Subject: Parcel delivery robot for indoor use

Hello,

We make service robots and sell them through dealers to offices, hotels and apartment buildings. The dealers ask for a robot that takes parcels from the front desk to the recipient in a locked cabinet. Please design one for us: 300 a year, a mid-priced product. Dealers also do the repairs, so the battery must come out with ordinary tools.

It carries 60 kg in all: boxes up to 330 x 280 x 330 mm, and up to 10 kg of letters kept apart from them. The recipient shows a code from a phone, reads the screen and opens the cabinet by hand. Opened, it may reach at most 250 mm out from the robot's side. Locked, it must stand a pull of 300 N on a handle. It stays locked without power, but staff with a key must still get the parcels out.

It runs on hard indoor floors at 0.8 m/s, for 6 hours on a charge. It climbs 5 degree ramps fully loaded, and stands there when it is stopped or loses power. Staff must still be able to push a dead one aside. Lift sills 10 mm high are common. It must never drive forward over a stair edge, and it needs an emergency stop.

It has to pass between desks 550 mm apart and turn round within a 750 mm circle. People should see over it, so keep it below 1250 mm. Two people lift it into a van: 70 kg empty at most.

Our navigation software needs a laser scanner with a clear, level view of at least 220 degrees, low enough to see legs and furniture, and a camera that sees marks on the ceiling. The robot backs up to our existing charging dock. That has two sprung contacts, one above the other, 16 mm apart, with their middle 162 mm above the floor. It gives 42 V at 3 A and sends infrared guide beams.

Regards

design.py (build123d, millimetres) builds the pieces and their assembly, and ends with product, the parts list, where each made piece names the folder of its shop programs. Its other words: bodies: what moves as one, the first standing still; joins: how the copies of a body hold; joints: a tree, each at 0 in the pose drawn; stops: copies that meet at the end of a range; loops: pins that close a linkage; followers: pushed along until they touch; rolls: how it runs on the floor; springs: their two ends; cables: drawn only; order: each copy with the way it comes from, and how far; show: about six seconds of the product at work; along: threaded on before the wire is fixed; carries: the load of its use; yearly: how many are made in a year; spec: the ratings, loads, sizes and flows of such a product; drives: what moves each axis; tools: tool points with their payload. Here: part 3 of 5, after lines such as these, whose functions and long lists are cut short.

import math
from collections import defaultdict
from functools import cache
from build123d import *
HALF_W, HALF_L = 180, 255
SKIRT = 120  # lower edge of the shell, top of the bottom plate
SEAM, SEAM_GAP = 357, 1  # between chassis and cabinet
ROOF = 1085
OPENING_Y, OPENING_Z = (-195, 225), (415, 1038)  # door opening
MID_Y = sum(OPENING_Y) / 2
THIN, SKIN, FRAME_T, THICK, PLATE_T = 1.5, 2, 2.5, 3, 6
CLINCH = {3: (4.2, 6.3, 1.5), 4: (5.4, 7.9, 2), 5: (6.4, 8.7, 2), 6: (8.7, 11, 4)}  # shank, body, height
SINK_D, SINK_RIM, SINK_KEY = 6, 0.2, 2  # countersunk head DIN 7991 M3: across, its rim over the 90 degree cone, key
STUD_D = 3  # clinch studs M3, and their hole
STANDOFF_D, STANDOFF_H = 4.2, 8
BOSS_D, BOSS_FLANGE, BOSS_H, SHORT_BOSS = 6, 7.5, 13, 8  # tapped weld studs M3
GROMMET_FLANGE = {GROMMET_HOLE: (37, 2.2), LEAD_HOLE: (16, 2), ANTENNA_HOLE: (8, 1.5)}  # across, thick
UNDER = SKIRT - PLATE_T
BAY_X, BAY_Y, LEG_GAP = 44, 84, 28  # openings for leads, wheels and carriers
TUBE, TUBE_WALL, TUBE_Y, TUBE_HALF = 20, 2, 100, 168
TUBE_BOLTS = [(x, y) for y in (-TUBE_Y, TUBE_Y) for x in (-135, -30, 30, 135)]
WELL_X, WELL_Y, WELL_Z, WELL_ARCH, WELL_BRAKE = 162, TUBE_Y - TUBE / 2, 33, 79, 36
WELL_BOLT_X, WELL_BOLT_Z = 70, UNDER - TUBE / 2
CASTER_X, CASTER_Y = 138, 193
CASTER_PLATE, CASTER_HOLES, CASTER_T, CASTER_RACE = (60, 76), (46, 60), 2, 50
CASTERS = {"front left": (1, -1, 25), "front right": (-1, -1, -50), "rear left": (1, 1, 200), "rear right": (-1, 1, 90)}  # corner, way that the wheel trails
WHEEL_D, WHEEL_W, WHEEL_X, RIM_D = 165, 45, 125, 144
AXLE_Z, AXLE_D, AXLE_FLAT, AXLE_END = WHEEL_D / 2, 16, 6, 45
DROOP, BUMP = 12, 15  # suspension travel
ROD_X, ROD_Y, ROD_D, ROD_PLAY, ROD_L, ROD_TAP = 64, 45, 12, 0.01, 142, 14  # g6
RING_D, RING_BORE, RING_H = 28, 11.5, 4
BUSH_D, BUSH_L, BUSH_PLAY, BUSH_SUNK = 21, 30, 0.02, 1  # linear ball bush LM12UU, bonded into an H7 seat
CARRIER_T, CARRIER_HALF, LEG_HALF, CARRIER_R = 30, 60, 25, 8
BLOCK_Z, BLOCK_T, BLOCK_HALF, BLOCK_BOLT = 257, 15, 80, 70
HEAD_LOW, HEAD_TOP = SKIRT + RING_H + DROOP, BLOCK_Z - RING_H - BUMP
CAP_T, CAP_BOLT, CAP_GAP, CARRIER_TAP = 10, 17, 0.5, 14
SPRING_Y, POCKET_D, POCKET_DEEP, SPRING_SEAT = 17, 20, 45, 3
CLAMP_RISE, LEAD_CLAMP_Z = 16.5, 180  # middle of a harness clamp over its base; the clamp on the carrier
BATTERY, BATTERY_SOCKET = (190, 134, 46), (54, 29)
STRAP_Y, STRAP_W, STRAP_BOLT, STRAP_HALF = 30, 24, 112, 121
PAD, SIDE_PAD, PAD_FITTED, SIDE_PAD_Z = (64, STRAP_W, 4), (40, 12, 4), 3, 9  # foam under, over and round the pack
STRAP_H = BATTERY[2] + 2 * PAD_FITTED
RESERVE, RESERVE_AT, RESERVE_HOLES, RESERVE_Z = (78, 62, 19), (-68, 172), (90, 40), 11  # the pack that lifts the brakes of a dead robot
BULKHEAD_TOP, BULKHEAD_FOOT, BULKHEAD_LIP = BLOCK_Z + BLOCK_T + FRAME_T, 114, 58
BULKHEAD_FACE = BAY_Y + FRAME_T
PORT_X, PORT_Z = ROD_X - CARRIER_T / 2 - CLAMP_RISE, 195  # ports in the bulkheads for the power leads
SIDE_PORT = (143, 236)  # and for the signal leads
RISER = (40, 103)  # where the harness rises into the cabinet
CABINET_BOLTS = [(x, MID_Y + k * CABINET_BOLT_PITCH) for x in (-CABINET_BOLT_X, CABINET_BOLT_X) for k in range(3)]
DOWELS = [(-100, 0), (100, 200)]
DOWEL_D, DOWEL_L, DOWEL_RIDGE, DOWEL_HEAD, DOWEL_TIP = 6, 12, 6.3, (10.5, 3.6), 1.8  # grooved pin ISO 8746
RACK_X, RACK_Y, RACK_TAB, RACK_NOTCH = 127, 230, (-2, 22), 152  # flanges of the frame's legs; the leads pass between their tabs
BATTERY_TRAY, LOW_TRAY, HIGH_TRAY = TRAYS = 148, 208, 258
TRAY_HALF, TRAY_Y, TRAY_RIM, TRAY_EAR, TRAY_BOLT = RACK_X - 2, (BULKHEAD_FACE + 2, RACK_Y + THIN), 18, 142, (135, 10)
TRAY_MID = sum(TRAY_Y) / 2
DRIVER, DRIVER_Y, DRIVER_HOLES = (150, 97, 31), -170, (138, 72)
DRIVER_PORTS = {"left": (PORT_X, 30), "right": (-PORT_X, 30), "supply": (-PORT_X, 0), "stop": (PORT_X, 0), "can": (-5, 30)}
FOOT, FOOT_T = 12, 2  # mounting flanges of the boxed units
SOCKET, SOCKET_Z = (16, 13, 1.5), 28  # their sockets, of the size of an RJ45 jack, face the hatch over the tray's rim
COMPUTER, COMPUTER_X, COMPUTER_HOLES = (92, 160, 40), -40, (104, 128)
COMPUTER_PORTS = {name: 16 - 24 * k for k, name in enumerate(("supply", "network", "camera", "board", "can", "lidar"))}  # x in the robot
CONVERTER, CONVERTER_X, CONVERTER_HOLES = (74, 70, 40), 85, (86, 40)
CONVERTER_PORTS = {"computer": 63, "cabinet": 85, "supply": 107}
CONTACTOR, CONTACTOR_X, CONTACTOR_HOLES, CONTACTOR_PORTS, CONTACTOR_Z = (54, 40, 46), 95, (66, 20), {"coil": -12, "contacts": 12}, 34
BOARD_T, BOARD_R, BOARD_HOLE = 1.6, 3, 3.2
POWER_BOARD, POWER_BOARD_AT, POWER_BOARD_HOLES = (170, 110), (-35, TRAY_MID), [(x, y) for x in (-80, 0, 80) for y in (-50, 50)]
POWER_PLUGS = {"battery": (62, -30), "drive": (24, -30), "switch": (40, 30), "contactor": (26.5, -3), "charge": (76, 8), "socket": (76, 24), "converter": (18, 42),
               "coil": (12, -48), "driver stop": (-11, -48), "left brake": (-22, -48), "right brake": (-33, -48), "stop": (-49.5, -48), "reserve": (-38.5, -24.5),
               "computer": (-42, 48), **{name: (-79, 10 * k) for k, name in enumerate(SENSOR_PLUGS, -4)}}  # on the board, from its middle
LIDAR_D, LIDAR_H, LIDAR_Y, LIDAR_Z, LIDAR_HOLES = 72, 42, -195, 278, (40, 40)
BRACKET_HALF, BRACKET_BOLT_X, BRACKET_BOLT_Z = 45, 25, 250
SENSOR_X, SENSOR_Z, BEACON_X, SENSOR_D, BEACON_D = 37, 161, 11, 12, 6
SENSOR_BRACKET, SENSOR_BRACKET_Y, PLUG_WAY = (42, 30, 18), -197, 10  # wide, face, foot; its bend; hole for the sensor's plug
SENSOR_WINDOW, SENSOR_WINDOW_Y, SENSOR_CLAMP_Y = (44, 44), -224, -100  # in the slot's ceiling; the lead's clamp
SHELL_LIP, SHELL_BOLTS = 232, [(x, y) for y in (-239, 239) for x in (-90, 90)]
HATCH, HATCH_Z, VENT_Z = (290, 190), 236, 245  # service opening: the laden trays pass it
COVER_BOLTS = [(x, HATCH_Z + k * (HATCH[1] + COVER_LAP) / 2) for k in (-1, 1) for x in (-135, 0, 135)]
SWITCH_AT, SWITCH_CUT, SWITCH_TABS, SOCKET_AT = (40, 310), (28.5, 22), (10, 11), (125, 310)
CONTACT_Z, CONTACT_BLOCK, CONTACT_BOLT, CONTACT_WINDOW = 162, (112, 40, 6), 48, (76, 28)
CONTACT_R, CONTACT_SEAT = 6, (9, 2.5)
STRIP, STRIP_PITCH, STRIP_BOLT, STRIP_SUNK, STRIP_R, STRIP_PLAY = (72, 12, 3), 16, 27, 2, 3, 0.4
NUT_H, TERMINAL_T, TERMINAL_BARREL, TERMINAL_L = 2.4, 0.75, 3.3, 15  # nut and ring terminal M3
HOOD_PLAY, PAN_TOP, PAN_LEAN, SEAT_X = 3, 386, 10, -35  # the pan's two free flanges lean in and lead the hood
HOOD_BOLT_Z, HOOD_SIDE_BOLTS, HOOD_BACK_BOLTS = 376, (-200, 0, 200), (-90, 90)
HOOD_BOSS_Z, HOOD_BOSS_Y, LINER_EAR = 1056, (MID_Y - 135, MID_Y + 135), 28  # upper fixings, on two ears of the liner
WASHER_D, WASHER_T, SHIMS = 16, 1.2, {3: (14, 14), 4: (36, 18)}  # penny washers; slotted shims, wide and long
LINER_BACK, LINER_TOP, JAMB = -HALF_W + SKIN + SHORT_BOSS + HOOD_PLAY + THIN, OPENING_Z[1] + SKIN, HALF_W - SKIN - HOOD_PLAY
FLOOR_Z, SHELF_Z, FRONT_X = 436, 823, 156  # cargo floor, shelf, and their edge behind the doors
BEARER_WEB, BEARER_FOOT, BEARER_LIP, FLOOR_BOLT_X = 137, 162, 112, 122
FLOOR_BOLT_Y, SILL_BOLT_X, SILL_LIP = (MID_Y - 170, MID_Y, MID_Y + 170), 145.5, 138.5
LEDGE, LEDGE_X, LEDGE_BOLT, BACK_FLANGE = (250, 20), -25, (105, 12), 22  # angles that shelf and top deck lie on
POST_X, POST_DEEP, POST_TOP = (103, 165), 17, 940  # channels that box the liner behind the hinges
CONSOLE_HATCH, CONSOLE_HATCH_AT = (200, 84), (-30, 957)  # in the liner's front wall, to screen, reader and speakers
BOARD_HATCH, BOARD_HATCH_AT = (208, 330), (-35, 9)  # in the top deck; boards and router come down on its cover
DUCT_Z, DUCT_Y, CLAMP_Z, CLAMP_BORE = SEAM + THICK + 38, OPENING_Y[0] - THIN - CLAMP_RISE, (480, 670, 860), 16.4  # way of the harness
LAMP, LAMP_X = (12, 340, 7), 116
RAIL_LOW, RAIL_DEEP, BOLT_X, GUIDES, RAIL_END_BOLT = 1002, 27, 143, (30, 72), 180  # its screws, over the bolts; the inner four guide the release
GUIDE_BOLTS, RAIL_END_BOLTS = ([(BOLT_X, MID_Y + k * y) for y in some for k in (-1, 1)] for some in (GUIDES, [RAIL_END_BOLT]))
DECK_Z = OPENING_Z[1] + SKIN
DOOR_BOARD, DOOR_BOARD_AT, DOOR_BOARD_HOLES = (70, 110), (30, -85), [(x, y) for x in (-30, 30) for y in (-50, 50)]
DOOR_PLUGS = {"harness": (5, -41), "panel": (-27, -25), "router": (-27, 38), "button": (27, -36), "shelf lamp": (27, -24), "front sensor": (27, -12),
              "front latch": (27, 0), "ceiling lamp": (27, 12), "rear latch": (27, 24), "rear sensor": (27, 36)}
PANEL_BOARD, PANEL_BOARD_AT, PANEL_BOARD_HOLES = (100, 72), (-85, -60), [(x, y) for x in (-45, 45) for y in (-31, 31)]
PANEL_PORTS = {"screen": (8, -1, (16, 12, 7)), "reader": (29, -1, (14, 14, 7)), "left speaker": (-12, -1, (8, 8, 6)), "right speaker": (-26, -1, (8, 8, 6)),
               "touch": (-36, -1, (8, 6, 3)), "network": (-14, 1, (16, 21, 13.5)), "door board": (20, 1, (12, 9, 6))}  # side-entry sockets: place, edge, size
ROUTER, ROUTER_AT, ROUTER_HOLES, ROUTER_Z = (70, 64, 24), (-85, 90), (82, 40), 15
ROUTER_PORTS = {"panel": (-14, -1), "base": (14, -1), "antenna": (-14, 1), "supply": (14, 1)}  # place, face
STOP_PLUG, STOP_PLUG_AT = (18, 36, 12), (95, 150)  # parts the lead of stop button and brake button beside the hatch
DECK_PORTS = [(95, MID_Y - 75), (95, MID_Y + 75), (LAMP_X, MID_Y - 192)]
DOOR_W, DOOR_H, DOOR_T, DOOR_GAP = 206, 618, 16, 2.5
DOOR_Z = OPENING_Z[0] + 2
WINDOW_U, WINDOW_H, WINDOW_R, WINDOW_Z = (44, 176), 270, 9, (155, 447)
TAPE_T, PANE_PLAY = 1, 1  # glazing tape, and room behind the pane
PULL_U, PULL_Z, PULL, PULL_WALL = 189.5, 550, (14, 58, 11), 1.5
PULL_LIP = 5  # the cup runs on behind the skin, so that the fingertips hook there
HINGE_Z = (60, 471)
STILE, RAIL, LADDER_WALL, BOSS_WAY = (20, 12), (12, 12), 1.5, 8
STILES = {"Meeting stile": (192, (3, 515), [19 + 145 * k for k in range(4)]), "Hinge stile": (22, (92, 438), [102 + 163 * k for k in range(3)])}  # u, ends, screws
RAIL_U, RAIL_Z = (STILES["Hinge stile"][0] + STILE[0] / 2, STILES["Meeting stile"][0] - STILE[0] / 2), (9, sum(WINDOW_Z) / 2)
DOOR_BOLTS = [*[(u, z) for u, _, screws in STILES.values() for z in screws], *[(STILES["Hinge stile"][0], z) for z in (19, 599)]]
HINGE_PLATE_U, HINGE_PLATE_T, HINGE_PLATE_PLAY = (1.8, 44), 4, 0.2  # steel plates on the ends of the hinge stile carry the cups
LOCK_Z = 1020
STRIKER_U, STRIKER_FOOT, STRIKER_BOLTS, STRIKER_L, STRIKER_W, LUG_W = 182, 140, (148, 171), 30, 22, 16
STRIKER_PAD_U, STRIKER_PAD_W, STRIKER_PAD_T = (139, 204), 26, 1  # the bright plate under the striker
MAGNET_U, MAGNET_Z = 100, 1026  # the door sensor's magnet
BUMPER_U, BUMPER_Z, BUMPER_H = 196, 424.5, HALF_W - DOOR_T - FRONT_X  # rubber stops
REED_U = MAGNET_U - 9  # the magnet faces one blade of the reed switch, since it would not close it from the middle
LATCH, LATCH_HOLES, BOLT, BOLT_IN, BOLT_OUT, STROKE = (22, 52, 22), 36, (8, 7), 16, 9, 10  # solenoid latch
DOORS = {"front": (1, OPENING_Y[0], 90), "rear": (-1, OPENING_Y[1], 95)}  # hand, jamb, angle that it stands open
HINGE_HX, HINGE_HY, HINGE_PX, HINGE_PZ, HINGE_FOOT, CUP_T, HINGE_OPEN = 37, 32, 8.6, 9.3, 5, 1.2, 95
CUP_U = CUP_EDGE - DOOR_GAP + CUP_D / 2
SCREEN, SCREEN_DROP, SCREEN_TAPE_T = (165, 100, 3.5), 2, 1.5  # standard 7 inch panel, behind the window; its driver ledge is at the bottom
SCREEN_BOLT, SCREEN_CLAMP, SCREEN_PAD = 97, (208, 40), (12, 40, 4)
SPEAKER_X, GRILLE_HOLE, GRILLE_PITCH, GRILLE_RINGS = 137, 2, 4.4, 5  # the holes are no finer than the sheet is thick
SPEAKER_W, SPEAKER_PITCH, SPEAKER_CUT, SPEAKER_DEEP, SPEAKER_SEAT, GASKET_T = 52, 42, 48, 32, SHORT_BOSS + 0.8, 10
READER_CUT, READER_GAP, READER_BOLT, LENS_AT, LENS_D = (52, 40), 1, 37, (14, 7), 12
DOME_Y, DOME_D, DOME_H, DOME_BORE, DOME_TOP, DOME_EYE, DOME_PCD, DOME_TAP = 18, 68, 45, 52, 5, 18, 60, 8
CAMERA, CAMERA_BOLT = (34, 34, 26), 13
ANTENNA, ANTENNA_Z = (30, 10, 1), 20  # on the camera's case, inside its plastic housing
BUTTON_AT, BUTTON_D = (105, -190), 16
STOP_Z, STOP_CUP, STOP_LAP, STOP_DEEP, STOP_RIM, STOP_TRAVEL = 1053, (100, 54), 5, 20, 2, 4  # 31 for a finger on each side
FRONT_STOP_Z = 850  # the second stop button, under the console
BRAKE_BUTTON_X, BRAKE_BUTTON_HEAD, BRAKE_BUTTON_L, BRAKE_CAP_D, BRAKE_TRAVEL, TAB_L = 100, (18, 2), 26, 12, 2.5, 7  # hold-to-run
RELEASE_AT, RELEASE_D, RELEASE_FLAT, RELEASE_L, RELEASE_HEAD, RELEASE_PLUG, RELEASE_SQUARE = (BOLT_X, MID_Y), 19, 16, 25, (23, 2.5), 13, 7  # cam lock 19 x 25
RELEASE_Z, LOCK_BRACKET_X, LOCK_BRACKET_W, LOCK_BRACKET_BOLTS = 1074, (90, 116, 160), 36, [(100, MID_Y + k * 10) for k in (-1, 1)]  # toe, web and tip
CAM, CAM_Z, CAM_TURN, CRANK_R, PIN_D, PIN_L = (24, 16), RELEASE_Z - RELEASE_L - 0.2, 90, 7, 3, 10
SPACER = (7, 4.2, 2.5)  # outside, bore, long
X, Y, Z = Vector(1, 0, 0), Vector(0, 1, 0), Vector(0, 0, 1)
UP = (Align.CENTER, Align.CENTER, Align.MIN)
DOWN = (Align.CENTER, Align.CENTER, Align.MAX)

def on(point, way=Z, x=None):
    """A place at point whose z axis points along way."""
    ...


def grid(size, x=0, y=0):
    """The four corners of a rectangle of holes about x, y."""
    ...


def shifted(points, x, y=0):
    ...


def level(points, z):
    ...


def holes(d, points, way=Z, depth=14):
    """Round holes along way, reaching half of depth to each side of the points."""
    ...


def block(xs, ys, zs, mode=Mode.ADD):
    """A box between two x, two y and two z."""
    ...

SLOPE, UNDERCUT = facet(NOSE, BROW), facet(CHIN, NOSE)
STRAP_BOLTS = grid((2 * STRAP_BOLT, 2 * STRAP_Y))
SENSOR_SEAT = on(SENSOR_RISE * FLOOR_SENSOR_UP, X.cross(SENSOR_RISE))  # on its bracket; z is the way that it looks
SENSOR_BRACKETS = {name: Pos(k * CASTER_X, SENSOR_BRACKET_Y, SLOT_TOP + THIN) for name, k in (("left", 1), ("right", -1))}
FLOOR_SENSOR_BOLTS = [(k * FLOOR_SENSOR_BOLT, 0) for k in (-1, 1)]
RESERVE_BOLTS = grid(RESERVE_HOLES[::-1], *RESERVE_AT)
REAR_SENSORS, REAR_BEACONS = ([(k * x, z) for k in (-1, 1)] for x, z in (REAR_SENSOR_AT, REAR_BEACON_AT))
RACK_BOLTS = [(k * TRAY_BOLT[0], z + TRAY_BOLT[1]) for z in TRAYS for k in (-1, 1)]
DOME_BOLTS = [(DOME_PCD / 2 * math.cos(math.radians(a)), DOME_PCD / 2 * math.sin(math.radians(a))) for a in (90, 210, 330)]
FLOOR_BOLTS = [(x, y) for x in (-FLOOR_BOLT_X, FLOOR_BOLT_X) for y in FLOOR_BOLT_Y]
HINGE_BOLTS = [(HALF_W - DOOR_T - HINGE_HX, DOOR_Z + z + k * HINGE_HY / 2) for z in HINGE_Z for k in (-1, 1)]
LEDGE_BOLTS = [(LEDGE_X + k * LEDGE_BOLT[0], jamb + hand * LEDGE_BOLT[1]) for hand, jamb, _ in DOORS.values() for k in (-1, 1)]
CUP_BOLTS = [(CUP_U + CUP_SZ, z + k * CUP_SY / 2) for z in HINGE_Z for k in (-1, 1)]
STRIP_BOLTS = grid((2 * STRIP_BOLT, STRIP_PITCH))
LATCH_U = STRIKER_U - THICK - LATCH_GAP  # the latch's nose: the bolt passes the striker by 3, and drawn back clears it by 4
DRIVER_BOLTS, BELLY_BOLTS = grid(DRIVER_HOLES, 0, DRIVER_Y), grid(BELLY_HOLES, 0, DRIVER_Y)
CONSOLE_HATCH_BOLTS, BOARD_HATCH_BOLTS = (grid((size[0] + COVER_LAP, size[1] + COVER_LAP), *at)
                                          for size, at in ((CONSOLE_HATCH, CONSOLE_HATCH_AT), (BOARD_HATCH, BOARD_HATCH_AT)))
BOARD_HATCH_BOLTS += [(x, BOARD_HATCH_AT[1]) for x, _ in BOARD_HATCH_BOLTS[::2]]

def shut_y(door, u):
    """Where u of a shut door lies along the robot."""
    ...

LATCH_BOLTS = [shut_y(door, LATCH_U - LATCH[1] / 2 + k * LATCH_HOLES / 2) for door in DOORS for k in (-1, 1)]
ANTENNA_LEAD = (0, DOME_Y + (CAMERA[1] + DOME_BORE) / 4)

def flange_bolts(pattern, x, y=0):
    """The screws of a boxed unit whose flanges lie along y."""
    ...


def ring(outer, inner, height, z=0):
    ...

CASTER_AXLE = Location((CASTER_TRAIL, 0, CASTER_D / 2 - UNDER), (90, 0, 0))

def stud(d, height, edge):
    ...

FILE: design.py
@cache
def make_release_pin():
    """A slotted spring pin, as its hole closes it."""
    with BuildPart() as pin:
        add(stud(PIN_D, PIN_L, 0.3))
        holes(PIN_D - 1.2, [(0, 0, 0)], Z, 2 * PIN_L)
        block((-PIN_D, 0), (-0.15, 0.15), (0, PIN_L), Mode.SUBTRACT)
    return pin.part


@cache
def make_spacer():
    return ring(*SPACER)


@cache
def make_stop_ring():
    return ring(RING_D, RING_BORE, RING_H)


@cache
def make_bush():
    with BuildPart() as bush:
        add(ring(BUSH_D - BUSH_PLAY, ROD_D + 0.04, BUSH_L))  # the balls, which take up this play, are left off
        chamfer(bush.edges().filter_by(GeomType.CIRCLE), 0.4)
        for z in (3.5, BUSH_L - 4.8):  # ring grooves
            add(ring(BUSH_D + 1, BUSH_D - 1, 1.3, z), mode=Mode.SUBTRACT)
    return bush.part


@cache
def make_grommet(hole, bore, t):
    d, lip = GROMMET_FLANGE[hole]
    with BuildPart() as grommet:
        with Locations((0, 0, lip / 2), (0, 0, -t - lip / 2)):
            Cylinder(d / 2, lip)
        fillet(grommet.edges().filter_by(GeomType.CIRCLE), 0.4 * lip)
        Cylinder(hole / 2, t, align=DOWN)
        if bore:
            holes(bore, [(0, 0, 0)], Z, 20)
            fillet([e for e in grommet.edges().filter_by(GeomType.CIRCLE) if abs(e.radius - bore / 2) < 0.01], 0.2 * lip)
    return grommet.part


# ---------------------------------------------------------------- bought: fasteners

HEADS = {"ISO7380": {3: (5.7, 1.65, 2), 4: (7.6, 2.2, 2.5), 5: (9.5, 2.75, 3), 6: (10.5, 3.3, 4)}, "ISO4762": {6: (10, 6, 5)}}  # across, high, key


@cache
def make_screw(standard, m, length):
    d, k, key = HEADS[standard][m]
    with BuildPart() as screw:
        Cylinder(m / 2, length, align=DOWN)
        chamfer(screw.edges().group_by(Axis.Z)[0], 0.1 * m)
        if standard == "ISO4762":
            Cylinder(d / 2, k, align=UP)
        else:
            with BuildSketch(Plane.XZ):
                with BuildLine():
                    Polyline((0.65 * key, k), (0, k), (0, 0), (d / 2, 0), (d / 2, 0.15 * k))
                    RadiusArc((d / 2, 0.15 * k), (0.65 * key, k), -0.7 * d)
                make_face()
            revolve(axis=Axis.Z)
        with BuildSketch(Plane.XY.offset(k)):
            RegularPolygon(key / 2, 6, major_radius=False)
        extrude(amount=-0.6 * k, mode=Mode.SUBTRACT)
    return screw.part


@cache
def make_countersunk_screw(length):
    cone = (SINK_D - 3) / 2
    with BuildPart() as screw:
        Cylinder(1.5, length, align=DOWN)
        chamfer(screw.edges().group_by(Axis.Z)[0], 0.3)
        Cylinder(SINK_D / 2, SINK_RIM, align=DOWN)
        with Locations((0, 0, -SINK_RIM)):
            Cone(1.5, SINK_D / 2, cone, align=DOWN)
        with BuildSketch():
            RegularPolygon(SINK_KEY / 2, 6, major_radius=False)
        extrude(amount=-0.6 * SINK_KEY, mode=Mode.SUBTRACT)
    return screw.part


@cache
def make_nut(m, flats, height):
    with BuildPart() as nut:
        with BuildSketch():
            RegularPolygon(flats / 2, 6, major_radius=False)
            Circle(m / 2, mode=Mode.SUBTRACT)
        extrude(amount=height)
    return nut.part


@cache
def make_washer(m):
    return ring(WASHER_D, m + 0.3, WASHER_T)


@cache
def make_shim(m):
    """The whole pack as one leaf; it slips over its screw from -x."""
    wide, long = SHIMS[m]
    with BuildPart() as shim:
        with BuildSketch():
            RectangleRounded(long, wide, 2)
            with Locations((long / 2, 0)):
                SlotCenterToCenter(long, m + 0.3, mode=Mode.SUBTRACT)
        extrude(amount=HOOD_PLAY)
    return shim.part


@cache
def make_lock_nut():
    with BuildPart() as nut:
        add(make_nut(3, 5.5, NUT_H))
        add(ring(5.2, 3, 1.6, NUT_H))  # collar with the nylon ring
    return nut.part


@cache
def make_clinch_nut(m):
    shank, body, height = CLINCH[m]
    with BuildPart() as nut:
        add(ring(body, m, height))
        add(ring(shank, m, 0.9, -0.9))
    return nut.part


@cache
def make_clinch_stud(length):
    # Its ribbed head sinks flush into the strip, whose brass flows into the groove behind it; head and groove are left off
    with BuildPart() as stud:
        Cylinder(STUD_D / 2, length, align=UP)
        chamfer(stud.edges().group_by(Axis.Z)[-1], 0.35)
    return stud.part


@cache
def make_standoff():
    return ring(STANDOFF_D, 3, STANDOFF_H)


@cache
def make_weld_boss(height):
    with BuildPart() as boss:
        Cylinder(BOSS_D / 2, height, align=UP)
        Cylinder(BOSS_FLANGE / 2, 0.8, align=UP)
        holes(3, [(0, 0, height)], Z, 14)
    return boss.part


@cache
def make_grooved_pin():
    """Its head bears on z = 0; the ridges beside its three grooves bite into a drilled hole."""
    with BuildPart() as pin:
        with BuildSketch():
            Circle(DOWEL_D / 2)
            with PolarLocations(DOWEL_D / 2, 3):
                Rectangle(1.2, 1.2, rotation=45, mode=Mode.SUBTRACT)
        extrude(amount=DOWEL_TIP - DOWEL_L)
        with Locations((0, 0, -DOWEL_L)):
            Cone(0.38 * DOWEL_D, 0.49 * DOWEL_D, DOWEL_TIP, align=UP)
        with BuildSketch(Plane.XZ):
            with BuildLine():
                TangentArc((0, DOWEL_HEAD[1]), (DOWEL_HEAD[0] / 2, 0), tangent=(1, 0))
                Polyline((DOWEL_HEAD[0] / 2, 0), (0, 0), (0, DOWEL_HEAD[1]))
            make_face()
        revolve(axis=Axis.Z)
    return pin.part


# ---------------------------------------------------------------- where each copy stands, what joins it, and the order of assembly

PLACES, BODIES, JOINS, ORDER = defaultdict(list), defaultdict(list, frame=[]), [], []
JOINTS, STOPS, LOOPS, FOLLOWERS, SPRINGS, DRIVES, ROLLING = [], [], [], [], [], [], []
HERE = Location()


def put(piece, *places, body=None):
    """Places copies of a piece, and gives their names."""
    names = []
    for place in places or [HERE]:
        PLACES[piece].append(place)
        names.append(f"{piece}-{len(PLACES[piece])}")
    if body:
        BODIES[body] += names
    return names


def listed(v):
    return [round(c, 4) + 0.0 for c in Vector(v)]


def turned(at, way):
    return (at * Pos(way)).position - at.position


def step(names, way=None, travel=0):
    return {"put": names} if way is None else {"put": names, "from": listed(way), "travel": travel}


def along(work, *moves):
    """The step with several moves, from its place outward."""
    return {"put": work["put"], "path": [listed(move) for move in moves]}


def join(names, host, how):
    JOINS.extend([name, host[0], how] for name in names)
    return names


def fit(piece, points, way, at=HERE, body=None, host=None, how=None, travel=60, x=None):
    """Copies on points with their z along way, which is also where they come from; gives the step."""
    names = put(piece, *[at * on(p, way, x) for p in points], body=body)
    return step(join(names, host, how) if how else names, turned(at, way), travel)


def clinch(m, sheet, points, way, at=HERE, body=None):
    return fit(f"Clinch nut M{m}", points, way, at, body, sheet, "press", 12)


def group(name, *steps):
    ORDER.append({"group": name, "steps": list(steps)})
    return ["@" + name]


def then(*steps):
    ORDER.extend(steps)


def sides(build):
    """The steps that build gives for the left and for the right."""
    return [build(k) for k in (1, -1)]


# The screws of casters, suspension, frame, well, locks and hinges go in with medium threadlocker, which has no join here

# Bottom plate and casters
plate = put("Bottom plate")
then(step(plate))
for name, (a, b, trail) in CASTERS.items():
    seat = Pos(a * CASTER_X, b * CASTER_Y, UNDER)
    swivel = seat * Rot(0, 0, trail)
    axle = swivel * CASTER_AXLE
    fork = put("Caster fork", swivel, body=f"{name} fork") + put("Caster axle", axle, body=f"{name} fork") + put("Caster guard", axle, body=f"{name} fork")
    wheel = put("Caster rim", axle, body=f"{name} roller") + put("Caster tyre", axle, body=f"{name} roller")
    then(step(put("Caster plate", seat) + fork + wheel, -Z, 130))
    JOINTS += [{"name": f"{name} swivel", "type": "hinge", "on": "frame", "moves": f"{name} fork", "at": listed(seat.position), "axis": [0, 0, 1]},
               {"name": f"{name} caster", "type": "hinge", "on": f"{name} fork", "moves": f"{name} roller", "at": listed(axle.position),
                "axis": listed(turned(axle, Z))}]
    beside = turned(swivel, Y)
    for k in (-1, 1):
        spots = [p for p in level(grid(CASTER_HOLES, a * CASTER_X, b * CASTER_Y), UNDER - CASTER_T) if k * beside.dot(Vector(p) - seat.position) > 0]
        then(along(fit("Screw M6x8", spots, -Z), -8.4 * Z, 26 * k * beside, -UNDER * Z))
then(fit("Reserve pack", level([RESERVE_AT], SKIRT), Z, x=Y), fit("Screw M4x8", level(RESERVE_BOLTS, SKIRT + FOOT_T), Z))

# Sprung drive wheels
for name, k in (("left", 1), ("right", -1)):
    x, slider, wheel = k * ROD_X, f"{name} carrier", f"{name} wheel"
    feet, pockets = ([(x, j * y) for j in (-1, 1)] for y in (ROD_Y, SPRING_Y))
    hub = on((k * WHEEL_X, 0, AXLE_Z), k * X, k * Y)
    then(fit("Guide rod", level(feet, SKIRT), Z), fit("Screw M6x16", level(feet, UNDER), -Z))
    then(rings := fit("Stop ring", level(feet, SKIRT), Z, travel=160))
    carrier = put("Wheel carrier", Pos(x, 0, AXLE_Z), body=slider)
    fixed = [put(piece, hub, body=slider)[0] for piece in ("Hub axle", "Hub stator", "Hub winding", "Hub sensor board", "Hub brake")]
    turning = [put(piece, hub, body=wheel)[0]
               for piece in ("Hub rotor", "Hub magnets", "Hub cover", "Drive tyre", "Hub brake disc", "Hub back iron", "Hub code ring")]
    turning += put("Hub bearing", hub * Pos(0, 0, 7), hub * Pos(0, 0, -22), body=wheel)
    unit = group(f"{name} wheel unit", step(carrier),
                 fit("Bush", level(feet, HEAD_TOP - BUSH_SUNK - BUSH_L), Z, body=slider, host=carrier, how="glue"),
                 fit("Bush", level(feet, HEAD_LOW + BUSH_SUNK + BUSH_L), -Z, body=slider, host=carrier, how="glue"),
                 fit("Harness clamp", [(x - k * CARRIER_T / 2, 0, LEAD_CLAMP_Z)], -k * X, body=slider, host=carrier, how="glue"),
                 step(fixed + turning, -Z, 200),
                 step(put("Axle cap", Pos(x, 0, AXLE_Z - AXLE_FLAT), body=slider), -Z, 100),
                 fit("Cap screw M6x20", [(x, j * CAP_BOLT, AXLE_Z - AXLE_FLAT - CAP_T) for j in (-1, 1)], -Z, body=slider))
    then(step(unit, Z, 280), coils := fit("Wheel spring", level(pockets, HEAD_TOP - POCKET_DEEP), Z, travel=100))
    upper = put("Upper block", Pos(x, 0, BLOCK_Z))
    buffers = fit("Stop ring", level(feet, BLOCK_Z), -Z, host=upper, how="glue")
    then(step(group(f"{name} upper block", step(upper), buffers), Z, 60), fit("Cap screw M6x20", level(feet, BLOCK_Z + BLOCK_T), Z))
    JOINTS += [{"name": f"{name} suspension", "type": "slide", "on": "frame", "moves": slider, "at": [x, 0, HEAD_LOW], "axis": [0, 0, 1],
                "range": [-DROOP, BUMP]},
               {"name": wheel, "type": "hinge", "on": slider, "moves": wheel, "at": listed(hub.position), "axis": [1, 0, 0]}]
    STOPS += [{"joint": f"{name} suspension", "at": -DROOP, "between": [carrier[0], rings["put"][0]]},
              {"joint": f"{name} suspension", "at": BUMP, "between": [carrier[0], buffers["put"][0]]}]
    SPRINGS += [{"copy": coil, "from": [slider, [*pocket, HEAD_TOP - POCKET_DEEP]], "to": ["frame", [*pocket, BLOCK_Z + SPRING_SEAT]]}
                for coil, pocket in zip(coils["put"], pockets)]
    DRIVES.append({"joint": wheel, "by": [fixed[1], turning[1]], "rated": 5, "peak": 12, "speed": 560, "brake": True})  # 0.8 m/s
    ROLLING.append([wheel, turning[3]])

# Inner frame: stitch-welded, then bolted down with the cross tubes, which come screwed to the well
arch = put("Frame arch")
rear_wall, front_wall = (join(put("Bulkhead", Rot(0, 0, a)), arch, "weld") for a in (0, 180))
arch_unit = group("arch", step(arch), clinch(6, arch, level(CABINET_BOLTS, SEAM - FRAME_T), -Z),
                  clinch(4, arch, [(x, RACK_Y - FRAME_T, z) for x, z in RACK_BOLTS], -Y))
walls = [group(f"bulkhead {k + 2}", step(wall), clinch(6, wall, [(x, y, SKIRT + FRAME_T) for x, y in TUBE_BOLTS if y * k > 0], Z), *more)[0]
         for wall, k, more in ((rear_wall, 1, []),
                               (front_wall, -1, [clinch(4, front_wall, [(j * BRACKET_BOLT_X, -BAY_Y, BRACKET_BOLT_Z) for j in (-1, 1)], Y)]))]
frame = group("inner frame", step(arch_unit), *[step([wall], -Z, 170) for wall in walls],
              fit("Grooved pin", level(DOWELS, SEAM - FRAME_T), -Z, host=arch, how="press", travel=20),
              fit("Port grommet", [(x, -BULKHEAD_FACE, z) for x, z in ((PORT_X, PORT_Z), (-PORT_X, PORT_Z), (-SIDE_PORT[0], SIDE_PORT[1]))], -Y,
                  host=front_wall, how="snap"),
              fit("Port grommet", [(-SIDE_PORT[0], BULKHEAD_FACE, SIDE_PORT[1])], Y, host=rear_wall, how="snap"))
well, tubes = put("Well"), put("Cross tube", *[Rot(0, 0, a) * Pos(0, TUBE_Y, WELL_BOLT_Z) for a in (0, 180)])
well_unit = group("well", step(well), *sides(lambda k: clinch(5, well, [(j * WELL_BOLT_X, k * (WELL_Y - SKIN), WELL_BOLT_Z) for j in (-1, 1)], -k * Y)),
                  *[step([tube], k * Y, 30) for tube, k in zip(tubes, (1, -1))],
                  *sides(lambda k: fit("Screw M5x8", [(j * WELL_BOLT_X, k * (WELL_Y + TUBE_WALL), WELL_BOLT_Z) for j in (-1, 1)], k * Y, travel=35)))
then(step(frame, Z, 200), step(well_unit, -Z, 160), fit("Screw M6x16", level(TUBE_BOLTS, UNDER - TUBE_WALL), -Z, travel=120),
     fit("Screw M6x16", level(grid((2 * ROD_X, 2 * BLOCK_BOLT)), BULKHEAD_TOP), Z, travel=25))


def on_standoffs(piece, sheet, at, pattern, top):
    """A board on standoffs that are pressed into a sheet from below."""
    seat, spots = top - THIN + STANDOFF_H, shifted(pattern, *at)
    return [{**fit("Standoff", level(spots, top - THIN), Z, host=sheet, how="press"), "from": [0, 0, -1]}, fit(piece, [(*at, seat)], Z),
            fit("Screw M3x6", level(spots, seat + BOARD_T), Z)]


def on_flanges(piece, sheet, at, pattern, top):
    """A boxed unit, screwed down by its flanges."""
    spots = flange_bolts(pattern, *at)
    return [clinch(4, sheet, level(spots, top - THIN), -Z), fit(piece, [(*at, top)], Z, x=Y), fit("Screw M4x6", level(spots, top + FOOT_T), Z)]


lidar = group("lidar", step(put("Lidar bracket")), fit("Lidar", [(0, LIDAR_Y, LIDAR_Z)], Z),
              fit("Screw M3x8", level(grid(LIDAR_HOLES, 0, LIDAR_Y), LIDAR_Z - SKIN), -Z))
then(step(lidar, -Y, 180), fit("Screw M4x8", [(k * BRACKET_BOLT_X, -BULKHEAD_FACE - SKIN, BRACKET_BOLT_Z) for k in (-1, 1)], -Y))

# Shell: TIG-welded and ground flush, equipped, and lowered over the frame
deck, prow, ceiling = (put(f"Slot {piece}") for piece in ("deck", "wall", "ceiling"))
front, back, left, right = (put(f"Shell {piece}") for piece in ("front", "back", "left", "right"))
for side in (left, right):
    join(deck + prow + ceiling + front + back, side, "weld")
join(front + prow, deck, "weld")
join(prow, ceiling, "weld")
lips = {k: [(x, y, SKIRT + THIN) for x, y in SHELL_BOLTS if y * k > 0] for k in (-1, 1)}
front_unit = group("shell front", step(front), clinch(4, front, lips[-1], Z))
back_unit = group("shell back", step(back), clinch(4, back, lips[1], Z),
                  clinch(4, back, [(x, HALF_L - THIN, z) for x, z in COVER_BOLTS], -Y))
brackets, drop_sensors = [], []
for name, foot in SENSOR_BRACKETS.items():
    bracket, seat = join(put("Sensor bracket", foot), ceiling, "weld"), foot * SENSOR_SEAT
    brackets.append(step(group(f"{name} sensor bracket", step(bracket), clinch(3, bracket, level(FLOOR_SENSOR_BOLTS, -THIN), -Z, seat)), Z, 40))
    drop_sensors += [fit("Floor sensor", [(0, 0, 0)], Z, seat, travel=70), fit("Screw M3x8", level(FLOOR_SENSOR_BOLTS, THICK), Z, seat, travel=70),
                     fit("Harness clamp", [(0, SENSOR_CLAMP_Y - SENSOR_BRACKET_Y, 0)], Z, foot, host=ceiling, how="glue")]
shell = group("shell", step(left), step(deck, -X, 60), step(front_unit, -Y, 60), step(prow, -X, 60), step(ceiling, Z, 60), step(back_unit, Y, 60),
              step(right, -X, 60), *brackets, *drop_sensors,
              fit("Range sensor", [(k * SENSOR_X, -HALF_L, SENSOR_Z) for k in (-1, 1)], -Y),
              fit("Panel nut M12", [(k * SENSOR_X, THIN - HALF_L, SENSOR_Z) for k in (-1, 1)], Y, travel=30),
              fit("Dock receiver", [(BEACON_X, -HALF_L, SENSOR_Z)], -Y), fit("Panel nut M6", [(BEACON_X, THIN - HALF_L, SENSOR_Z)], Y, travel=30))
then(step(shell, Z, 260), *sides(lambda k: along(fit("Screw M4x10", [(x, y, UNDER) for x, y, _ in lips[k]], -Z), -11 * Z, 40 * k * Y)))

# The front sensors' leads are plugged through the belly opening; then the wheel driver comes up between the casters on the belly plate
belly = put("Belly plate")
belly_unit = group("belly", step(belly), clinch(4, belly, level(DRIVER_BOLTS, UNDER - FRAME_T), -Z), fit("Wheel driver", [(0, DRIVER_Y, UNDER)], Z),
                   fit("Screw M4x10", level(DRIVER_BOLTS, UNDER + 4), Z))
then(along(step(belly_unit), -42 * Z, 20 * X, -UNDER * Z), fit("Screw M5x8", level(BELLY_BOLTS, UNDER - FRAME_T), -Z, travel=20))

shoe, low, high = (put(f"{name} tray", Pos(0, TRAY_MID, z)) for name, z in zip(("Battery", "Computer", "Power"), TRAYS))
in_shoe, pack = Pos(0, TRAY_MID, BATTERY_TRAY), put("Battery", Pos(0, TRAY_MID, BATTERY_TRAY + PAD_FITTED))
pad_z, straps = PAD_FITTED + SIDE_PAD_Z, [(0, k * STRAP_Y) for k in (-1, 1)]
pack_unit = group("battery", step(pack), fit("Battery pad", level(straps, PAD_FITTED), -Z, in_shoe, host=pack, how="glue"),
                  fit("Battery pad", level(straps, PAD_FITTED + BATTERY[2]), Z, in_shoe, host=pack, how="glue"),
                  *sides(lambda k: fit("Side pad", [(0, k * BATTERY[1] / 2, pad_z)], k * Y, in_shoe, host=pack, how="glue")),
                  *sides(lambda k: fit("Side pad", [(k * BATTERY[0] / 2, y, STRAP_H / 2) for _, y in straps], k * X, in_shoe, host=pack, how="glue", x=Z)))
trays = [group("battery tray", step(shoe), clinch(4, shoe, level(STRAP_BOLTS, -THIN), -Z, in_shoe), step(pack_unit, Z, 60),
               fit("Battery strap", level(straps, 0), Z, in_shoe), fit("Screw M4x6", level(STRAP_BOLTS, THIN), Z, in_shoe)),
         group("computer tray", step(low), *on_flanges("Navigation computer", low, (COMPUTER_X, TRAY_MID), COMPUTER_HOLES, LOW_TRAY),
               *on_flanges("Converter", low, (CONVERTER_X, TRAY_MID), CONVERTER_HOLES, LOW_TRAY)),
         group("power tray", step(high), *on_standoffs("Power board", high, POWER_BOARD_AT, POWER_BOARD_HOLES, HIGH_TRAY),
               *on_flanges("Contactor", high, (CONTACTOR_X, TRAY_MID), CONTACTOR_HOLES, HIGH_TRAY))]
then(*[step(unit, Y, 190) for unit in trays], fit("Screw M4x8", [(x, TRAY_Y[1], z) for x, z in RACK_BOLTS], Y))

# Service cover with the charging contacts; the studs are clinched flush into the strips and each lead's terminal is locked between two nuts,
# so that no plastic lies in a grip that carries current
contacts, strip_top = on((0, HALF_L + THIN, CONTACT_Z), Y), CONTACT_BLOCK[2] - STRIP_SUNK + STRIP[2]
wired, plain = [p for p in STRIP_BOLTS if p[0] * p[1] < 0], [p for p in STRIP_BOLTS if p[0] * p[1] > 0]
terminals = [contacts * on((u, v, -NUT_H), -Z, X * math.copysign(1, -u)) for u, v in wired]


def strip_unit(k):
    v = k * STRIP_PITCH / 2
    strip = put("Contact strip", contacts * Pos(0, v, strip_top - STRIP[2]))
    studs = [put(piece, contacts * on((u, v, strip_top), -Z))[0] for piece, u in (("Clinch stud M3x12", k * STRIP_BOLT), ("Clinch stud M3x16", -k * STRIP_BOLT))]
    return step(group("lower contact" if k > 0 else "upper contact", step(strip), step(join(studs, strip, "press"), Y, 20)), Y, 60)


contact_unit = group("contacts", step(put("Contact block", contacts)), *sides(strip_unit),
                     fit("Nut M3", level(wired, 0), -Z, contacts), step(put("Ring terminal", *terminals), -Y, 30),
                     fit("Lock nut M3", level(plain, 0) + level(wired, -NUT_H - TERMINAL_T), -Z, contacts))
cover = put("Service cover", on((0, HALF_L, HATCH_Z), Y, -X))
cover_unit = group("service cover", step(cover), clinch(4, cover, [(k * CONTACT_BOLT, HALF_L, CONTACT_Z) for k in (-1, 1)], -Y), step(contact_unit, Y, 60),
                   fit("Screw M4x8", [(k * CONTACT_BOLT, 0, CONTACT_BLOCK[2] - CONTACT_SEAT[1]) for k in (-1, 1)], Z, contacts),
                   fit("Main switch", [(SWITCH_AT[0], HALF_L + THIN, SWITCH_AT[1])], Y, host=cover, how="snap"),
                   *[work for piece, nut, spots in (("Charge socket", 12, [SOCKET_AT]), ("Range sensor", 12, REAR_SENSORS), ("Dock receiver", 6, REAR_BEACONS))
                     for work in (fit(piece, [(x, HALF_L + THIN, z) for x, z in spots], Y), fit(f"Panel nut M{nut}", [(x, HALF_L, z) for x, z in spots], -Y))])
then(step(cover_unit, Y, 60), fit("Screw M4x6", [(x, HALF_L + THIN, z) for x, z in COVER_BOLTS], Y))

# Core of the cabinet: pan, bearers, liner, ledges and hinge posts are stitch-welded
pan, liner = put("Floor pan"), put("Liner")
bearers = join(put("Floor bearer", *[Location((0, MID_Y, SEAM + THICK), (0, 0, a)) for a in (0, 180)]), pan, "weld")
posts = put("Hinge post", *[Location((sum(POST_X) / 2, jamb - hand * THIN, SEAM + THICK), (0, 0, 90 + 90 * hand)) for hand, jamb, _ in DOORS.values()])
join(liner + posts, pan, "weld")
join(posts, liner, "weld")
pan_unit = group("pan", step(pan), clinch(4, pan, [(THICK - JAMB, y, HOOD_BOLT_Z) for y in HOOD_SIDE_BOLTS], X),
                 clinch(4, pan, [(x, HALF_L - SKIN - HOOD_PLAY - THICK, HOOD_BOLT_Z) for x in HOOD_BACK_BOLTS], -Y))
bearer_units = [group(f"bearer {k + 2}", step([bearer]), clinch(4, [bearer], [(k * FLOOR_BOLT_X, y, FLOOR_Z - THICK - SKIN) for y in FLOOR_BOLT_Y], -Z))
                for bearer, k in zip(bearers, (1, -1))]
ledges = []
for name, (hand, jamb, _) in DOORS.items():
    for panel, z in (("shelf", SHELF_Z), ("deck", DECK_Z)):
        seat = Location((LEDGE_X, jamb, z - SKIN), (0, 0, 90 - 90 * hand))
        ledge = join(put("Ledge", seat), liner, "weld")
        nuts = clinch(4, ledge, [(k * LEDGE_BOLT[0], LEDGE_BOLT[1], -THIN) for k in (-1, 1)], -Z, seat)
        ledges.append(step(group(f"{name} {panel} ledge", step(ledge), nuts), hand * Y, 40))
liner_unit = group("liner", step(liner),
                   *[clinch(4, liner, [(x, jamb - hand * THIN, z) for x, z in HINGE_BOLTS], -hand * Y) for hand, jamb, _ in DOORS.values()],
                   clinch(4, liner, [(x, OPENING_Y[0] - THIN, z) for x, z in CONSOLE_HATCH_BOLTS], -Y), *ledges,
                   *[step([post], -hand * Y, 40) for post, (hand, _, _) in zip(posts, DOORS.values())])
core = group("core", step(pan_unit), *[step(unit, Z, 60) for unit in bearer_units], step(liner_unit, Z, 100),
             fit("Riser grommet", level([RISER], SEAM + THICK), Z, host=pan, how="snap"),
             fit("Duct grommet", [(RISER[0], OPENING_Y[0], DUCT_Z)], Y, host=liner, how="snap"),
             fit("Lead grommet", [(LAMP_X, OPENING_Y[0], SHELF_Z - 12)], Y, host=liner, how="snap"),
             fit("Harness clamp", [(RISER[0], OPENING_Y[0] - THIN, z) for z in CLAMP_Z], -Y, host=liner, how="glue"))
sill = put("Sill")
floor = group("cargo floor", step(sill), clinch(4, sill, [(SILL_BOLT_X, y, FLOOR_Z - THICK - THIN) for y in FLOOR_BOLT_Y], -Z), step(put("Cargo floor"), Z, 30),
              fit("Screw M4x8", [(SILL_BOLT_X, y, FLOOR_Z) for y in FLOOR_BOLT_Y], Z),
              fit("Bumper", [(FRONT_X, shut_y(name, BUMPER_U), BUMPER_Z) for name in DOORS], X, host=sill, how="glue"))
shelf = put("Shelf")
shelf_unit = group("shelf", step(shelf), fit("Lamp", [(LAMP_X, MID_Y, SHELF_Z - SKIN)], -Z, host=shelf, how="glue"))

# Top deck with the locks; each bolt's spring and ramp let a door shut on it without power, inside the bought latch
rail, top_deck, LATCHES = put("Lock rail"), put("Top deck"), {}
key = Pos(*RELEASE_AT, RELEASE_Z)
crank = Location((*RELEASE_AT, CAM_Z), (0, 0, -CAM_TURN / 2))
JOINTS.append({"name": "release key", "type": "hinge", "on": "frame", "moves": "release plug", "at": listed(key.position), "axis": [0, 0, 1],
               "range": [0, CAM_TURN], "holds_by": ["Release plug-1", "Release lock-1"]})
steps, slides, pins = [step(rail), clinch(4, rail, level(GUIDE_BOLTS + RAIL_END_BOLTS, OPENING_Z[1] - SKIN), -Z)], [], []
for name, (hand, _, _) in DOORS.items():
    seat, half_turn = Location((FRONT_X - SKIN, shut_y(name, LATCH_U), LOCK_Z), (90 - 90 * hand, 0, 0)), Rot(0, 0, 90 + 90 * hand)
    LATCHES[name] = put("Latch body", seat) + put("Latch bolt", seat, body=f"{name} bolt")
    steps.append(step(LATCHES[name], -X, 60))
    pin = crank * half_turn * Pos(CRANK_R, 0, -PIN_L)
    pins += put("Release pin", pin, body="release plug")
    slides += put("Release slide", Pos(*RELEASE_AT, DECK_Z) * half_turn, body=f"{name} slide")
    JOINTS += [{"name": f"{name} latch", "type": "slide", "on": "frame", "moves": f"{name} bolt", "at": [BOLT_X, seat.position.Y, LOCK_Z],
                "axis": [0, -hand, 0], "range": [0, STROKE]},
               {"name": f"{name} release", "type": "slide", "on": "frame", "moves": f"{name} slide", "at": [BOLT_X, MID_Y - hand * GUIDES[0], DECK_Z],
                "axis": [0, -hand, 0]}]
    LOOPS.append({"between": [f"{name} slide", "release plug"], "type": "slot", "at": listed(pin.position + SKIN * Z), "axis": [0, 0, 1], "along": [1, 0, 0]})
    FOLLOWERS.append({"joint": f"{name} latch", "between": [LATCHES[name][1], slides[-1]], "pushed": True})
    DRIVES.append({"joint": f"{name} latch", "by": LATCHES[name], "rated": 5, "peak": 10, "speed": 80})
rail_unit = group("lock rail", *steps, fit("Countersunk screw M3x6", [(FRONT_X + SINK_RIM, y, LOCK_Z) for y in LATCH_BOLTS], X),
                  fit("Door sensor", [(FRONT_X - SKIN, shut_y(name, REED_U), MAGNET_Z) for name in DOORS], -X, host=rail, how="glue"),
                  bumpers := fit("Short bumper", [(FRONT_X, shut_y(name, BUMPER_U), LOCK_Z) for name in DOORS], X, host=rail, how="glue"))
cam = put("Release cam", crank, body="release plug")
crank_unit = group("release crank", step(cam), step(join(pins, cam, "press"), -Z, 20))
lock_unit = group("release lock", step(put("Lock bracket")),
                  step(put("Release lock", key) + put("Release plug", key * Rot(0, 0, -CAM_TURN / 2), body="release plug"), Z, 60),
                  fit("Panel nut M19", level([RELEASE_AT], RELEASE_Z - SKIN), -Z), step(crank_unit, -Z, 30),
                  fit("Screw M5x8", level([RELEASE_AT], CAM_Z - THICK), -Z, body="release plug"))
deck_unit = group("top deck", step(top_deck), clinch(4, top_deck, level(BOARD_HATCH_BOLTS, DECK_Z), Z),
                  clinch(4, top_deck, level(LOCK_BRACKET_BOLTS, OPENING_Z[1]), -Z),
                  fit("Deck grommet", level(DECK_PORTS, DECK_Z), Z, host=top_deck, how="snap"),
                  fit("Lamp", [(LAMP_X, MID_Y, OPENING_Z[1])], -Z, host=top_deck, how="glue"),
                  fit("Stop plug", level([STOP_PLUG_AT], DECK_Z), Z, host=top_deck, how="glue"),
                  step(rail_unit, -Z, 60), fit("Screw M4x6", level(RAIL_END_BOLTS, DECK_Z), Z), *[step([slide], Z, 40) for slide in slides],
                  fit("Spacer", level(GUIDE_BOLTS, DECK_Z), Z), fit("Washer M4", level(GUIDE_BOLTS, DECK_Z + SPACER[2]), Z),
                  fit("Screw M4x10", level(GUIDE_BOLTS, DECK_Z + SPACER[2] + WASHER_T), Z),
                  step(lock_unit, Z, 40), fit("Screw M4x6", level(LOCK_BRACKET_BOLTS, DECK_Z + SKIN), Z))

# Hood: TIG-welded and ground flush, and equipped from below
console, hood_back = put("Console front"), put("Hood back")
surround, blind = put("Door surround", Pos(HALF_W, 0, 0)), put("Blind side", Pos(SKIN - HALF_W, 0, 0))
for side in (surround, blind):
    join(console + hood_back, side, "weld")
join(hood_back, console, "weld")
slope, undercut, SPEAKER_PARTS = SLOPE.location, UNDERCUT.location, ("frame", "magnet", "cone", "terminals")
speaker_bolts = [p for k in (-1, 1) for p in grid((SPEAKER_PITCH, SPEAKER_PITCH), k * SPEAKER_X)]
reader_bolts, screen_bolts = ([(k * x, 0) for k in (-1, 1)] for x in (READER_BOLT, SCREEN_BOLT))
reader = put("Code reader", undercut * Pos(0, 0, -SKIN))
reader_unit = group("reader", step(reader), fit("Reader plate", [(0, 0, 0)], Z, undercut, host=reader, how="glue"))
stop_units = []
for name, k, wall, z in (("rear", 1, hood_back, STOP_Z), ("front", -1, console, FRONT_STOP_Z)):
    stop = on((0, k * (HALF_L + STOP_RIM - STOP_DEEP), z), k * Y)
    cup = join(put("Stop cup", on((0, k * HALF_L, z), k * Y)), wall, "glue")
    button, head = put("Stop button body", stop), put("Stop button head", stop, body=f"{name} stop head")
    unit = group(f"{name} stop button", step(cup), step(button + head, k * Y, 80),
                 step(put("Stop button nut", stop), -k * Y, 40), step(put("Stop button contacts", stop), -k * Y, 40))
    stop_units.append(step(unit, k * Y, 80))
    JOINTS.append({"name": f"{name} stop button", "type": "slide", "on": "frame", "moves": f"{name} stop head", "at": listed(stop.position),
                   "axis": [0, -k, 0], "range": [0, STOP_TRAVEL], "holds_by": [head[0], button[0]]})
brake_button, camera = on((BRAKE_BUTTON_X, HALF_L, STOP_Z), Y), put("Ceiling camera", Pos(0, DOME_Y, ROOF))
JOINTS.append({"name": "brake button", "type": "slide", "on": "frame", "moves": "brake cap", "at": listed(brake_button.position), "axis": [0, -1, 0],
               "range": [0, BRAKE_TRAVEL]})
blind_unit = group("blind side", step(blind), fit("Short weld boss", [(SKIN - HALF_W, y, HOOD_BOSS_Z) for y in HOOD_BOSS_Y], X, host=blind, how="weld"))
hood_seats = [step(join(put("Ledge", on((SEAT_X, k * (HALF_L - SKIN), PAN_TOP), k * Y, -k * X)), wall, "weld"), -Z, 60)  # plug-welded through their holes
              for k, wall in ((-1, console), (1, hood_back))]
screen_tape = join(put("Screen tape", slope * Pos(0, 0, -SKIN)), console, "glue")
screen = join(put("Screen", slope * Pos(0, 0, -SKIN - SCREEN_TAPE_T)), screen_tape, "glue")
hood = group("hood", step(console), fit("Short weld boss", level(speaker_bolts + screen_bolts, -SKIN), -Z, slope, host=console, how="weld"),
             fit("Short weld boss", level(reader_bolts, -SKIN), -Z, undercut, host=console, how="weld"),
             step(surround, X, 60), step(blind_unit, -X, 60), step(hood_back, Y, 60), *hood_seats,
             fit("Touch glass", [(0, 0, 0)], Z, slope, host=console, how="glue"), step(screen_tape, -SLOPE.z_dir, 60), step(screen, -SLOPE.z_dir, 60),
             fit("Screen pad", [(k * (SCREEN[0] - SCREEN_PAD[0]) / 2, 0, -SKIN - SCREEN_TAPE_T - SCREEN[2]) for k in (-1, 1)], -Z, slope, host=screen, how="glue"),
             fit("Screen clamp", [(0, 0, -SKIN - SHORT_BOSS)], -Z, slope), fit("Screw M3x6", level(screen_bolts, -SKIN - SHORT_BOSS - THIN), -Z, slope),
             fit("Speaker gasket", [(k * SPEAKER_X, 0, -SKIN) for k in (-1, 1)], -Z, slope, host=console, how="glue"),
             *sides(lambda k: step([put(f"Speaker {part}", slope * Pos(k * SPEAKER_X, 0, -SKIN - SPEAKER_SEAT))[0] for part in SPEAKER_PARTS], -SLOPE.z_dir,
                                   60)),
             fit("Screw M3x6", level(speaker_bolts, -SKIN - SPEAKER_SEAT), -Z, slope),
             step(reader_unit, -UNDERCUT.z_dir, 60), fit("Screw M3x6", level(reader_bolts, -2 * SKIN - SHORT_BOSS), -Z, undercut),
             fit("Antenna grommet", level([ANTENNA_LEAD], ROOF), Z, host=console, how="snap"), step(camera, Z, 60),
             fit("Antenna", [(0, DOME_Y + CAMERA[1] / 2, ROOF + ANTENNA_Z)], Y, host=camera, how="glue"), fit("Camera housing", [(0, DOME_Y, ROOF)], Z),
             fit("Screw M3x8", [(x, DOME_Y + y, ROOF - SKIN) for x, y in DOME_BOLTS + [(k * CAMERA_BOLT, 0) for k in (-1, 1)]], -Z),
             fit("Green button", level([BUTTON_AT], ROOF), Z), fit("Panel nut M16", level([BUTTON_AT], ROOF - SKIN), -Z), *stop_units,
             step(put("Brake button body", brake_button) + put("Brake button cap", brake_button, body="brake cap"), Y, 60),
             fit("Panel nut M16", [(0, 0, -SKIN)], -Z, brake_button), fit("Key cap", level([RELEASE_AT], ROOF), Z, host=console, how="snap"))


def hood_fixings(m, length, points, way, wall, reach):
    """The shims come from reach and fill the play behind a wall; washers and screws stand on its face, at points."""
    shims = fit(f"Shim M{m}", [Vector(p) - way * (wall + HOOD_PLAY) for p in points], way, x=-reach)
    return [step(shims["put"], reach, 40), fit(f"Washer M{m}", points, way, travel=40),
            fit(f"Screw M{m}x{length}", [Vector(p) + way * WASHER_T for p in points], way, travel=40)]


# On the bench the hood is lowered over the core and set: the lower shims go in from below, the upper ones through the board hatch
upper_shims, *upper_screws = hood_fixings(3, 10, [(LINER_BACK, y, HOOD_BOSS_Z) for y in HOOD_BOSS_Y], X, THIN, -Y)
out_by_hatch = 60 * X, -100 * Z, 2 * HALF_W * X
cabinet = group("cabinet", step(core), along(step(shelf_unit), 30 * Z, 2 * HALF_W * X), fit("Screw M4x6", level(LEDGE_BOLTS, SHELF_Z), Z),
                step(deck_unit, Z, 60), fit("Screw M4x6", level(LEDGE_BOLTS, DECK_Z), Z), step(hood, Z, 730),
                *hood_fixings(4, 12, [(-HALF_W, y, HOOD_BOLT_Z) for y in HOOD_SIDE_BOLTS], -X, SKIN, -Z),
                *hood_fixings(4, 12, [(x, HALF_L, HOOD_BOLT_Z) for x in HOOD_BACK_BOLTS], Y, SKIN, -Z),
                along(upper_shims, -24 * Y, *out_by_hatch), *[along(work, *out_by_hatch) for work in upper_screws])
then(step(cabinet, Z, 60), along(fit("Cap screw M6x16", level(CABINET_BOLTS, SEAM + THICK + SKIN), Z), 100 * Z, 2 * HALF_W * X),
     *[along(work, 30 * Z, 2 * HALF_W * X) for work in (step(floor), fit("Screw M4x8", level(FLOOR_BOLTS, FLOOR_Z), Z))])

# The hood's leads, the stop button's too, are plugged through the two hatches, which only an open cabinet lets one reach
hatch = put("Board hatch", Pos(*BOARD_HATCH_AT, OPENING_Z[1] - THIN))
boards = group("boards", step(hatch), *on_standoffs("Door board", hatch, DOOR_BOARD_AT, DOOR_BOARD_HOLES, OPENING_Z[1]),
               *on_standoffs("Panel computer", hatch, PANEL_BOARD_AT, PANEL_BOARD_HOLES, OPENING_Z[1]),
               *on_flanges("Router", hatch, ROUTER_AT, ROUTER_HOLES, OPENING_Z[1]))
then(*[along(work, -80 * Z, 2 * HALF_W * X) for work in (step(boards), fit("Screw M4x6", level(BOARD_HATCH_BOLTS, OPENING_Z[1] - THIN), -Z))])
then(*[along(work, 30 * Y, -30 * Z, 2 * HALF_W * X)
       for work in (fit("Console hatch", [(CONSOLE_HATCH_AT[0], OPENING_Y[0], CONSOLE_HATCH_AT[1])], Y),
                    fit("Screw M4x6", [(x, OPENING_Y[0] + THIN, z) for x, z in CONSOLE_HATCH_BOLTS], Y))])

for (name, (hand, jamb, angle)), bumper in zip(DOORS.items(), bumpers["put"]):
    body, pin = f"{name} door", Vector(HALF_W - DOOR_T + HINGE_PX, jamb + hand * HINGE_PZ, DOOR_Z)
    swing = Pos(pin) * Rot(0, 0, -hand * angle) * Pos(-pin)
    door = swing * Pos(HALF_W, shut_y(name, 0), DOOR_Z)
    skin, inner = put(f"{name.title()} door skin", door, body=body), put(f"{name.title()} door frame", door, body=body)
    seats = [on((HALF_W - DOOR_T, jamb, DOOR_Z + z), hand * Y, -X) for z in HINGE_Z]
    screws, strikes = [(hand * u, z) for u, z in DOOR_BOLTS], [(hand * u, LOCK_Z - DOOR_Z) for u in STRIKER_BOLTS]
    cups = [(hand * u, z) for u, z in CUP_BOLTS]
    inward = turned(door, -X)
    lock = door * Location((-DOOR_T, 0, LOCK_Z - DOOR_Z), (90 - 90 * hand, 0, 0))
    backing = join(put("Lock plate", lock, body=body), skin, "weld")
    backing_unit = group(f"{name} lock plate", step(backing), clinch(4, backing, [(THIN + THICK - DOOR_T, *p) for p in strikes], X, door, body))
    middle, windows = -THIN - STILE[1] / 2, [(hand * sum(WINDOW_U) / 2, z) for z in WINDOW_Z]
    meeting, hinged = (put(piece, door * on((middle, hand * u, sum(ends) / 2), X, Z), body=body) for piece, (u, ends, _) in STILES.items())
    rails = join(put("Door rail", *[door * on((middle, hand * sum(RAIL_U) / 2, z), X) for z in RAIL_Z], body=body), meeting, "weld")
    join(meeting + join(hinged, rails[1:], "weld") + rails, skin, "glue")
    plates = put("Hinge plate", *[door * on((THIN + HINGE_PLATE_T / 2 - DOOR_T, hand * CUP_U, z), hand * X, hand * Y) for z in HINGE_Z], body=body)
    join(join(plates, hinged, "weld")[:1], rails, "weld")
    ladder = group(f"{name} ladder", step(meeting), step(rails, inward, 30), step(hinged, inward, 30), step(plates, inward, 30))
    tapes = fit("Glazing tape", [(-THIN, *p) for p in windows], -X, door, body, skin, "glue")
    panes = fit("Pane", [(-THIN - TAPE_T, *p) for p in windows], -X, door, body)
    for pane, tape in zip(panes["put"], tapes["put"]):  # the tape gives as the acrylic grows
        join([pane], [tape], "glue")
    unit = group(body, step(skin), step(backing_unit, inward, 60), fit("Weld boss", [(-THIN, *p) for p in screws], -X, door, body, skin, "weld"),
                 tapes, panes, step(ladder, inward, 60),
                 fit("Door pull", [(-THIN, hand * (PULL_U + PULL_LIP / 2), PULL_Z)], X, door, body, skin, "glue") | {"from": listed(inward)},
                 step(inner, inward, 60), fit("Screw M3x6", [(-DOOR_T, *p) for p in screws], -X, door, body),
                 step(pad := put("Striker pad", lock, body=body), inward, 60), step(put("Striker", lock * Pos(-STRIKER_PAD_T, 0), body=body), inward, 60),
                 fit("Screw M4x12", [(-DOOR_T - STRIKER_PAD_T - THICK, *p) for p in strikes], -X, door, body),
                 fit("Door magnet", [(-DOOR_T, hand * MAGNET_U, MAGNET_Z - DOOR_Z)], -X, door, body, inner, "glue"),
                 *[step(put("Hinge cup", swing * seat, body=body) + put("Hinge arm", seat), inward, 60) for seat in seats],
                 fit("Screw M4x8", [(-DOOR_T - CUP_T, *p) for p in cups], -X, door, body))
    then(step(unit, X, 100), fit("Screw M4x10", [(x, jamb + hand * HINGE_FOOT, z) for x, z in HINGE_BOLTS], hand * Y))
    JOINTS.append({"name": body, "type": "hinge", "on": "frame", "moves": body, "at": listed(pin), "axis": [0, 0, -hand], "range": [-angle, HINGE_OPEN - angle],
                   "after": {f"{name} latch": STROKE}, "holds_by": "hand"})
    STOPS.append({"joint": body, "at": -angle, "between": [pad[0], bumper]})


# ---------------------------------------------------------------- harness

def cable(d, *corners, colour="black", riding=None):
    """A cable along corners, which it rounds at three diameters; riding is a body and how many points it carries."""
    corners, r = [Vector(c) for c in corners], 3.1 * d
    ways = [(b - a).normalized() for a, b in zip(corners, corners[1:])]
    points = [(corners[0], ways[0])]
    for corner, a, b in zip(corners[1:], ways, ways[1:]):
        back = r * math.tan(math.radians(a.get_angle(b)) / 2)
        points += [(corner - a * back, a), (corner + b * back, b)]
    points.append((corners[-1], ways[-1]))
    body, count = riding or ("frame", 0)
    return {"d": d, "finish": f"{colour} rubber", "through": [[body if k < count else "frame", listed(p), listed(way)] for k, (p, way) in enumerate(points)]}


def down_to(point, z):
    """The last two corners of a cable that comes along at height z and drops into an upright socket."""
    return (*point[:2], z), point


def up_from(point, z):
    return down_to(point, z)[::-1]


def sockets(ports, x, y, z):
    return {name: (x + u, y + v, z) for name, (u, v) in ports.items()}


def through_riser(i, j):
    """One of four runs from the chassis, under the cargo floor and up the front of the liner."""
    x, y, low, front, high = RISER[0] + 5 * i, RISER[1] + 5 * j, DUCT_Z + 5 * j, DUCT_Y + 5 * j, ROOF - 13 - 4 * j
    return (x, y, low), (x, front, low), (x, front, high)


POWER = sockets(POWER_PLUGS, *POWER_BOARD_AT, HIGH_TRAY - THIN + STANDOFF_H + BOARD_T)
LOFT_BOARDS = OPENING_Z[1] - THIN + STANDOFF_H + BOARD_T
DOOR = sockets(DOOR_PLUGS, *DOOR_BOARD_AT, LOFT_BOARDS)
PANEL = {name: (PANEL_BOARD_AT[0] + u, PANEL_BOARD_AT[1] + k * PANEL_BOARD[1] / 2, LOFT_BOARDS + size[2] / 2) for name, (u, k, size) in PANEL_PORTS.items()}
NET = {name: (ROUTER_AT[0] + u, ROUTER_AT[1] + k * ROUTER[0] / 2, OPENING_Z[1] + ROUTER_Z) for name, (u, k) in ROUTER_PORTS.items()}
DRIVE = sockets(DRIVER_PORTS, 0, DRIVER_Y, UNDER + DRIVER[2] + 6)
NAV, DC = ({name: (x, TRAY_MID + size[0] / 2, LOW_TRAY + SOCKET_Z) for name, x in ports.items()}
           for size, ports in ((COMPUTER, COMPUTER_PORTS), (CONVERTER, CONVERTER_PORTS)))
CUT_OFF = {name: (CONTACTOR_X - CONTACTOR[1] / 2, TRAY_MID + v, HIGH_TRAY + CONTACTOR_Z) for name, v in CONTACTOR_PORTS.items()}
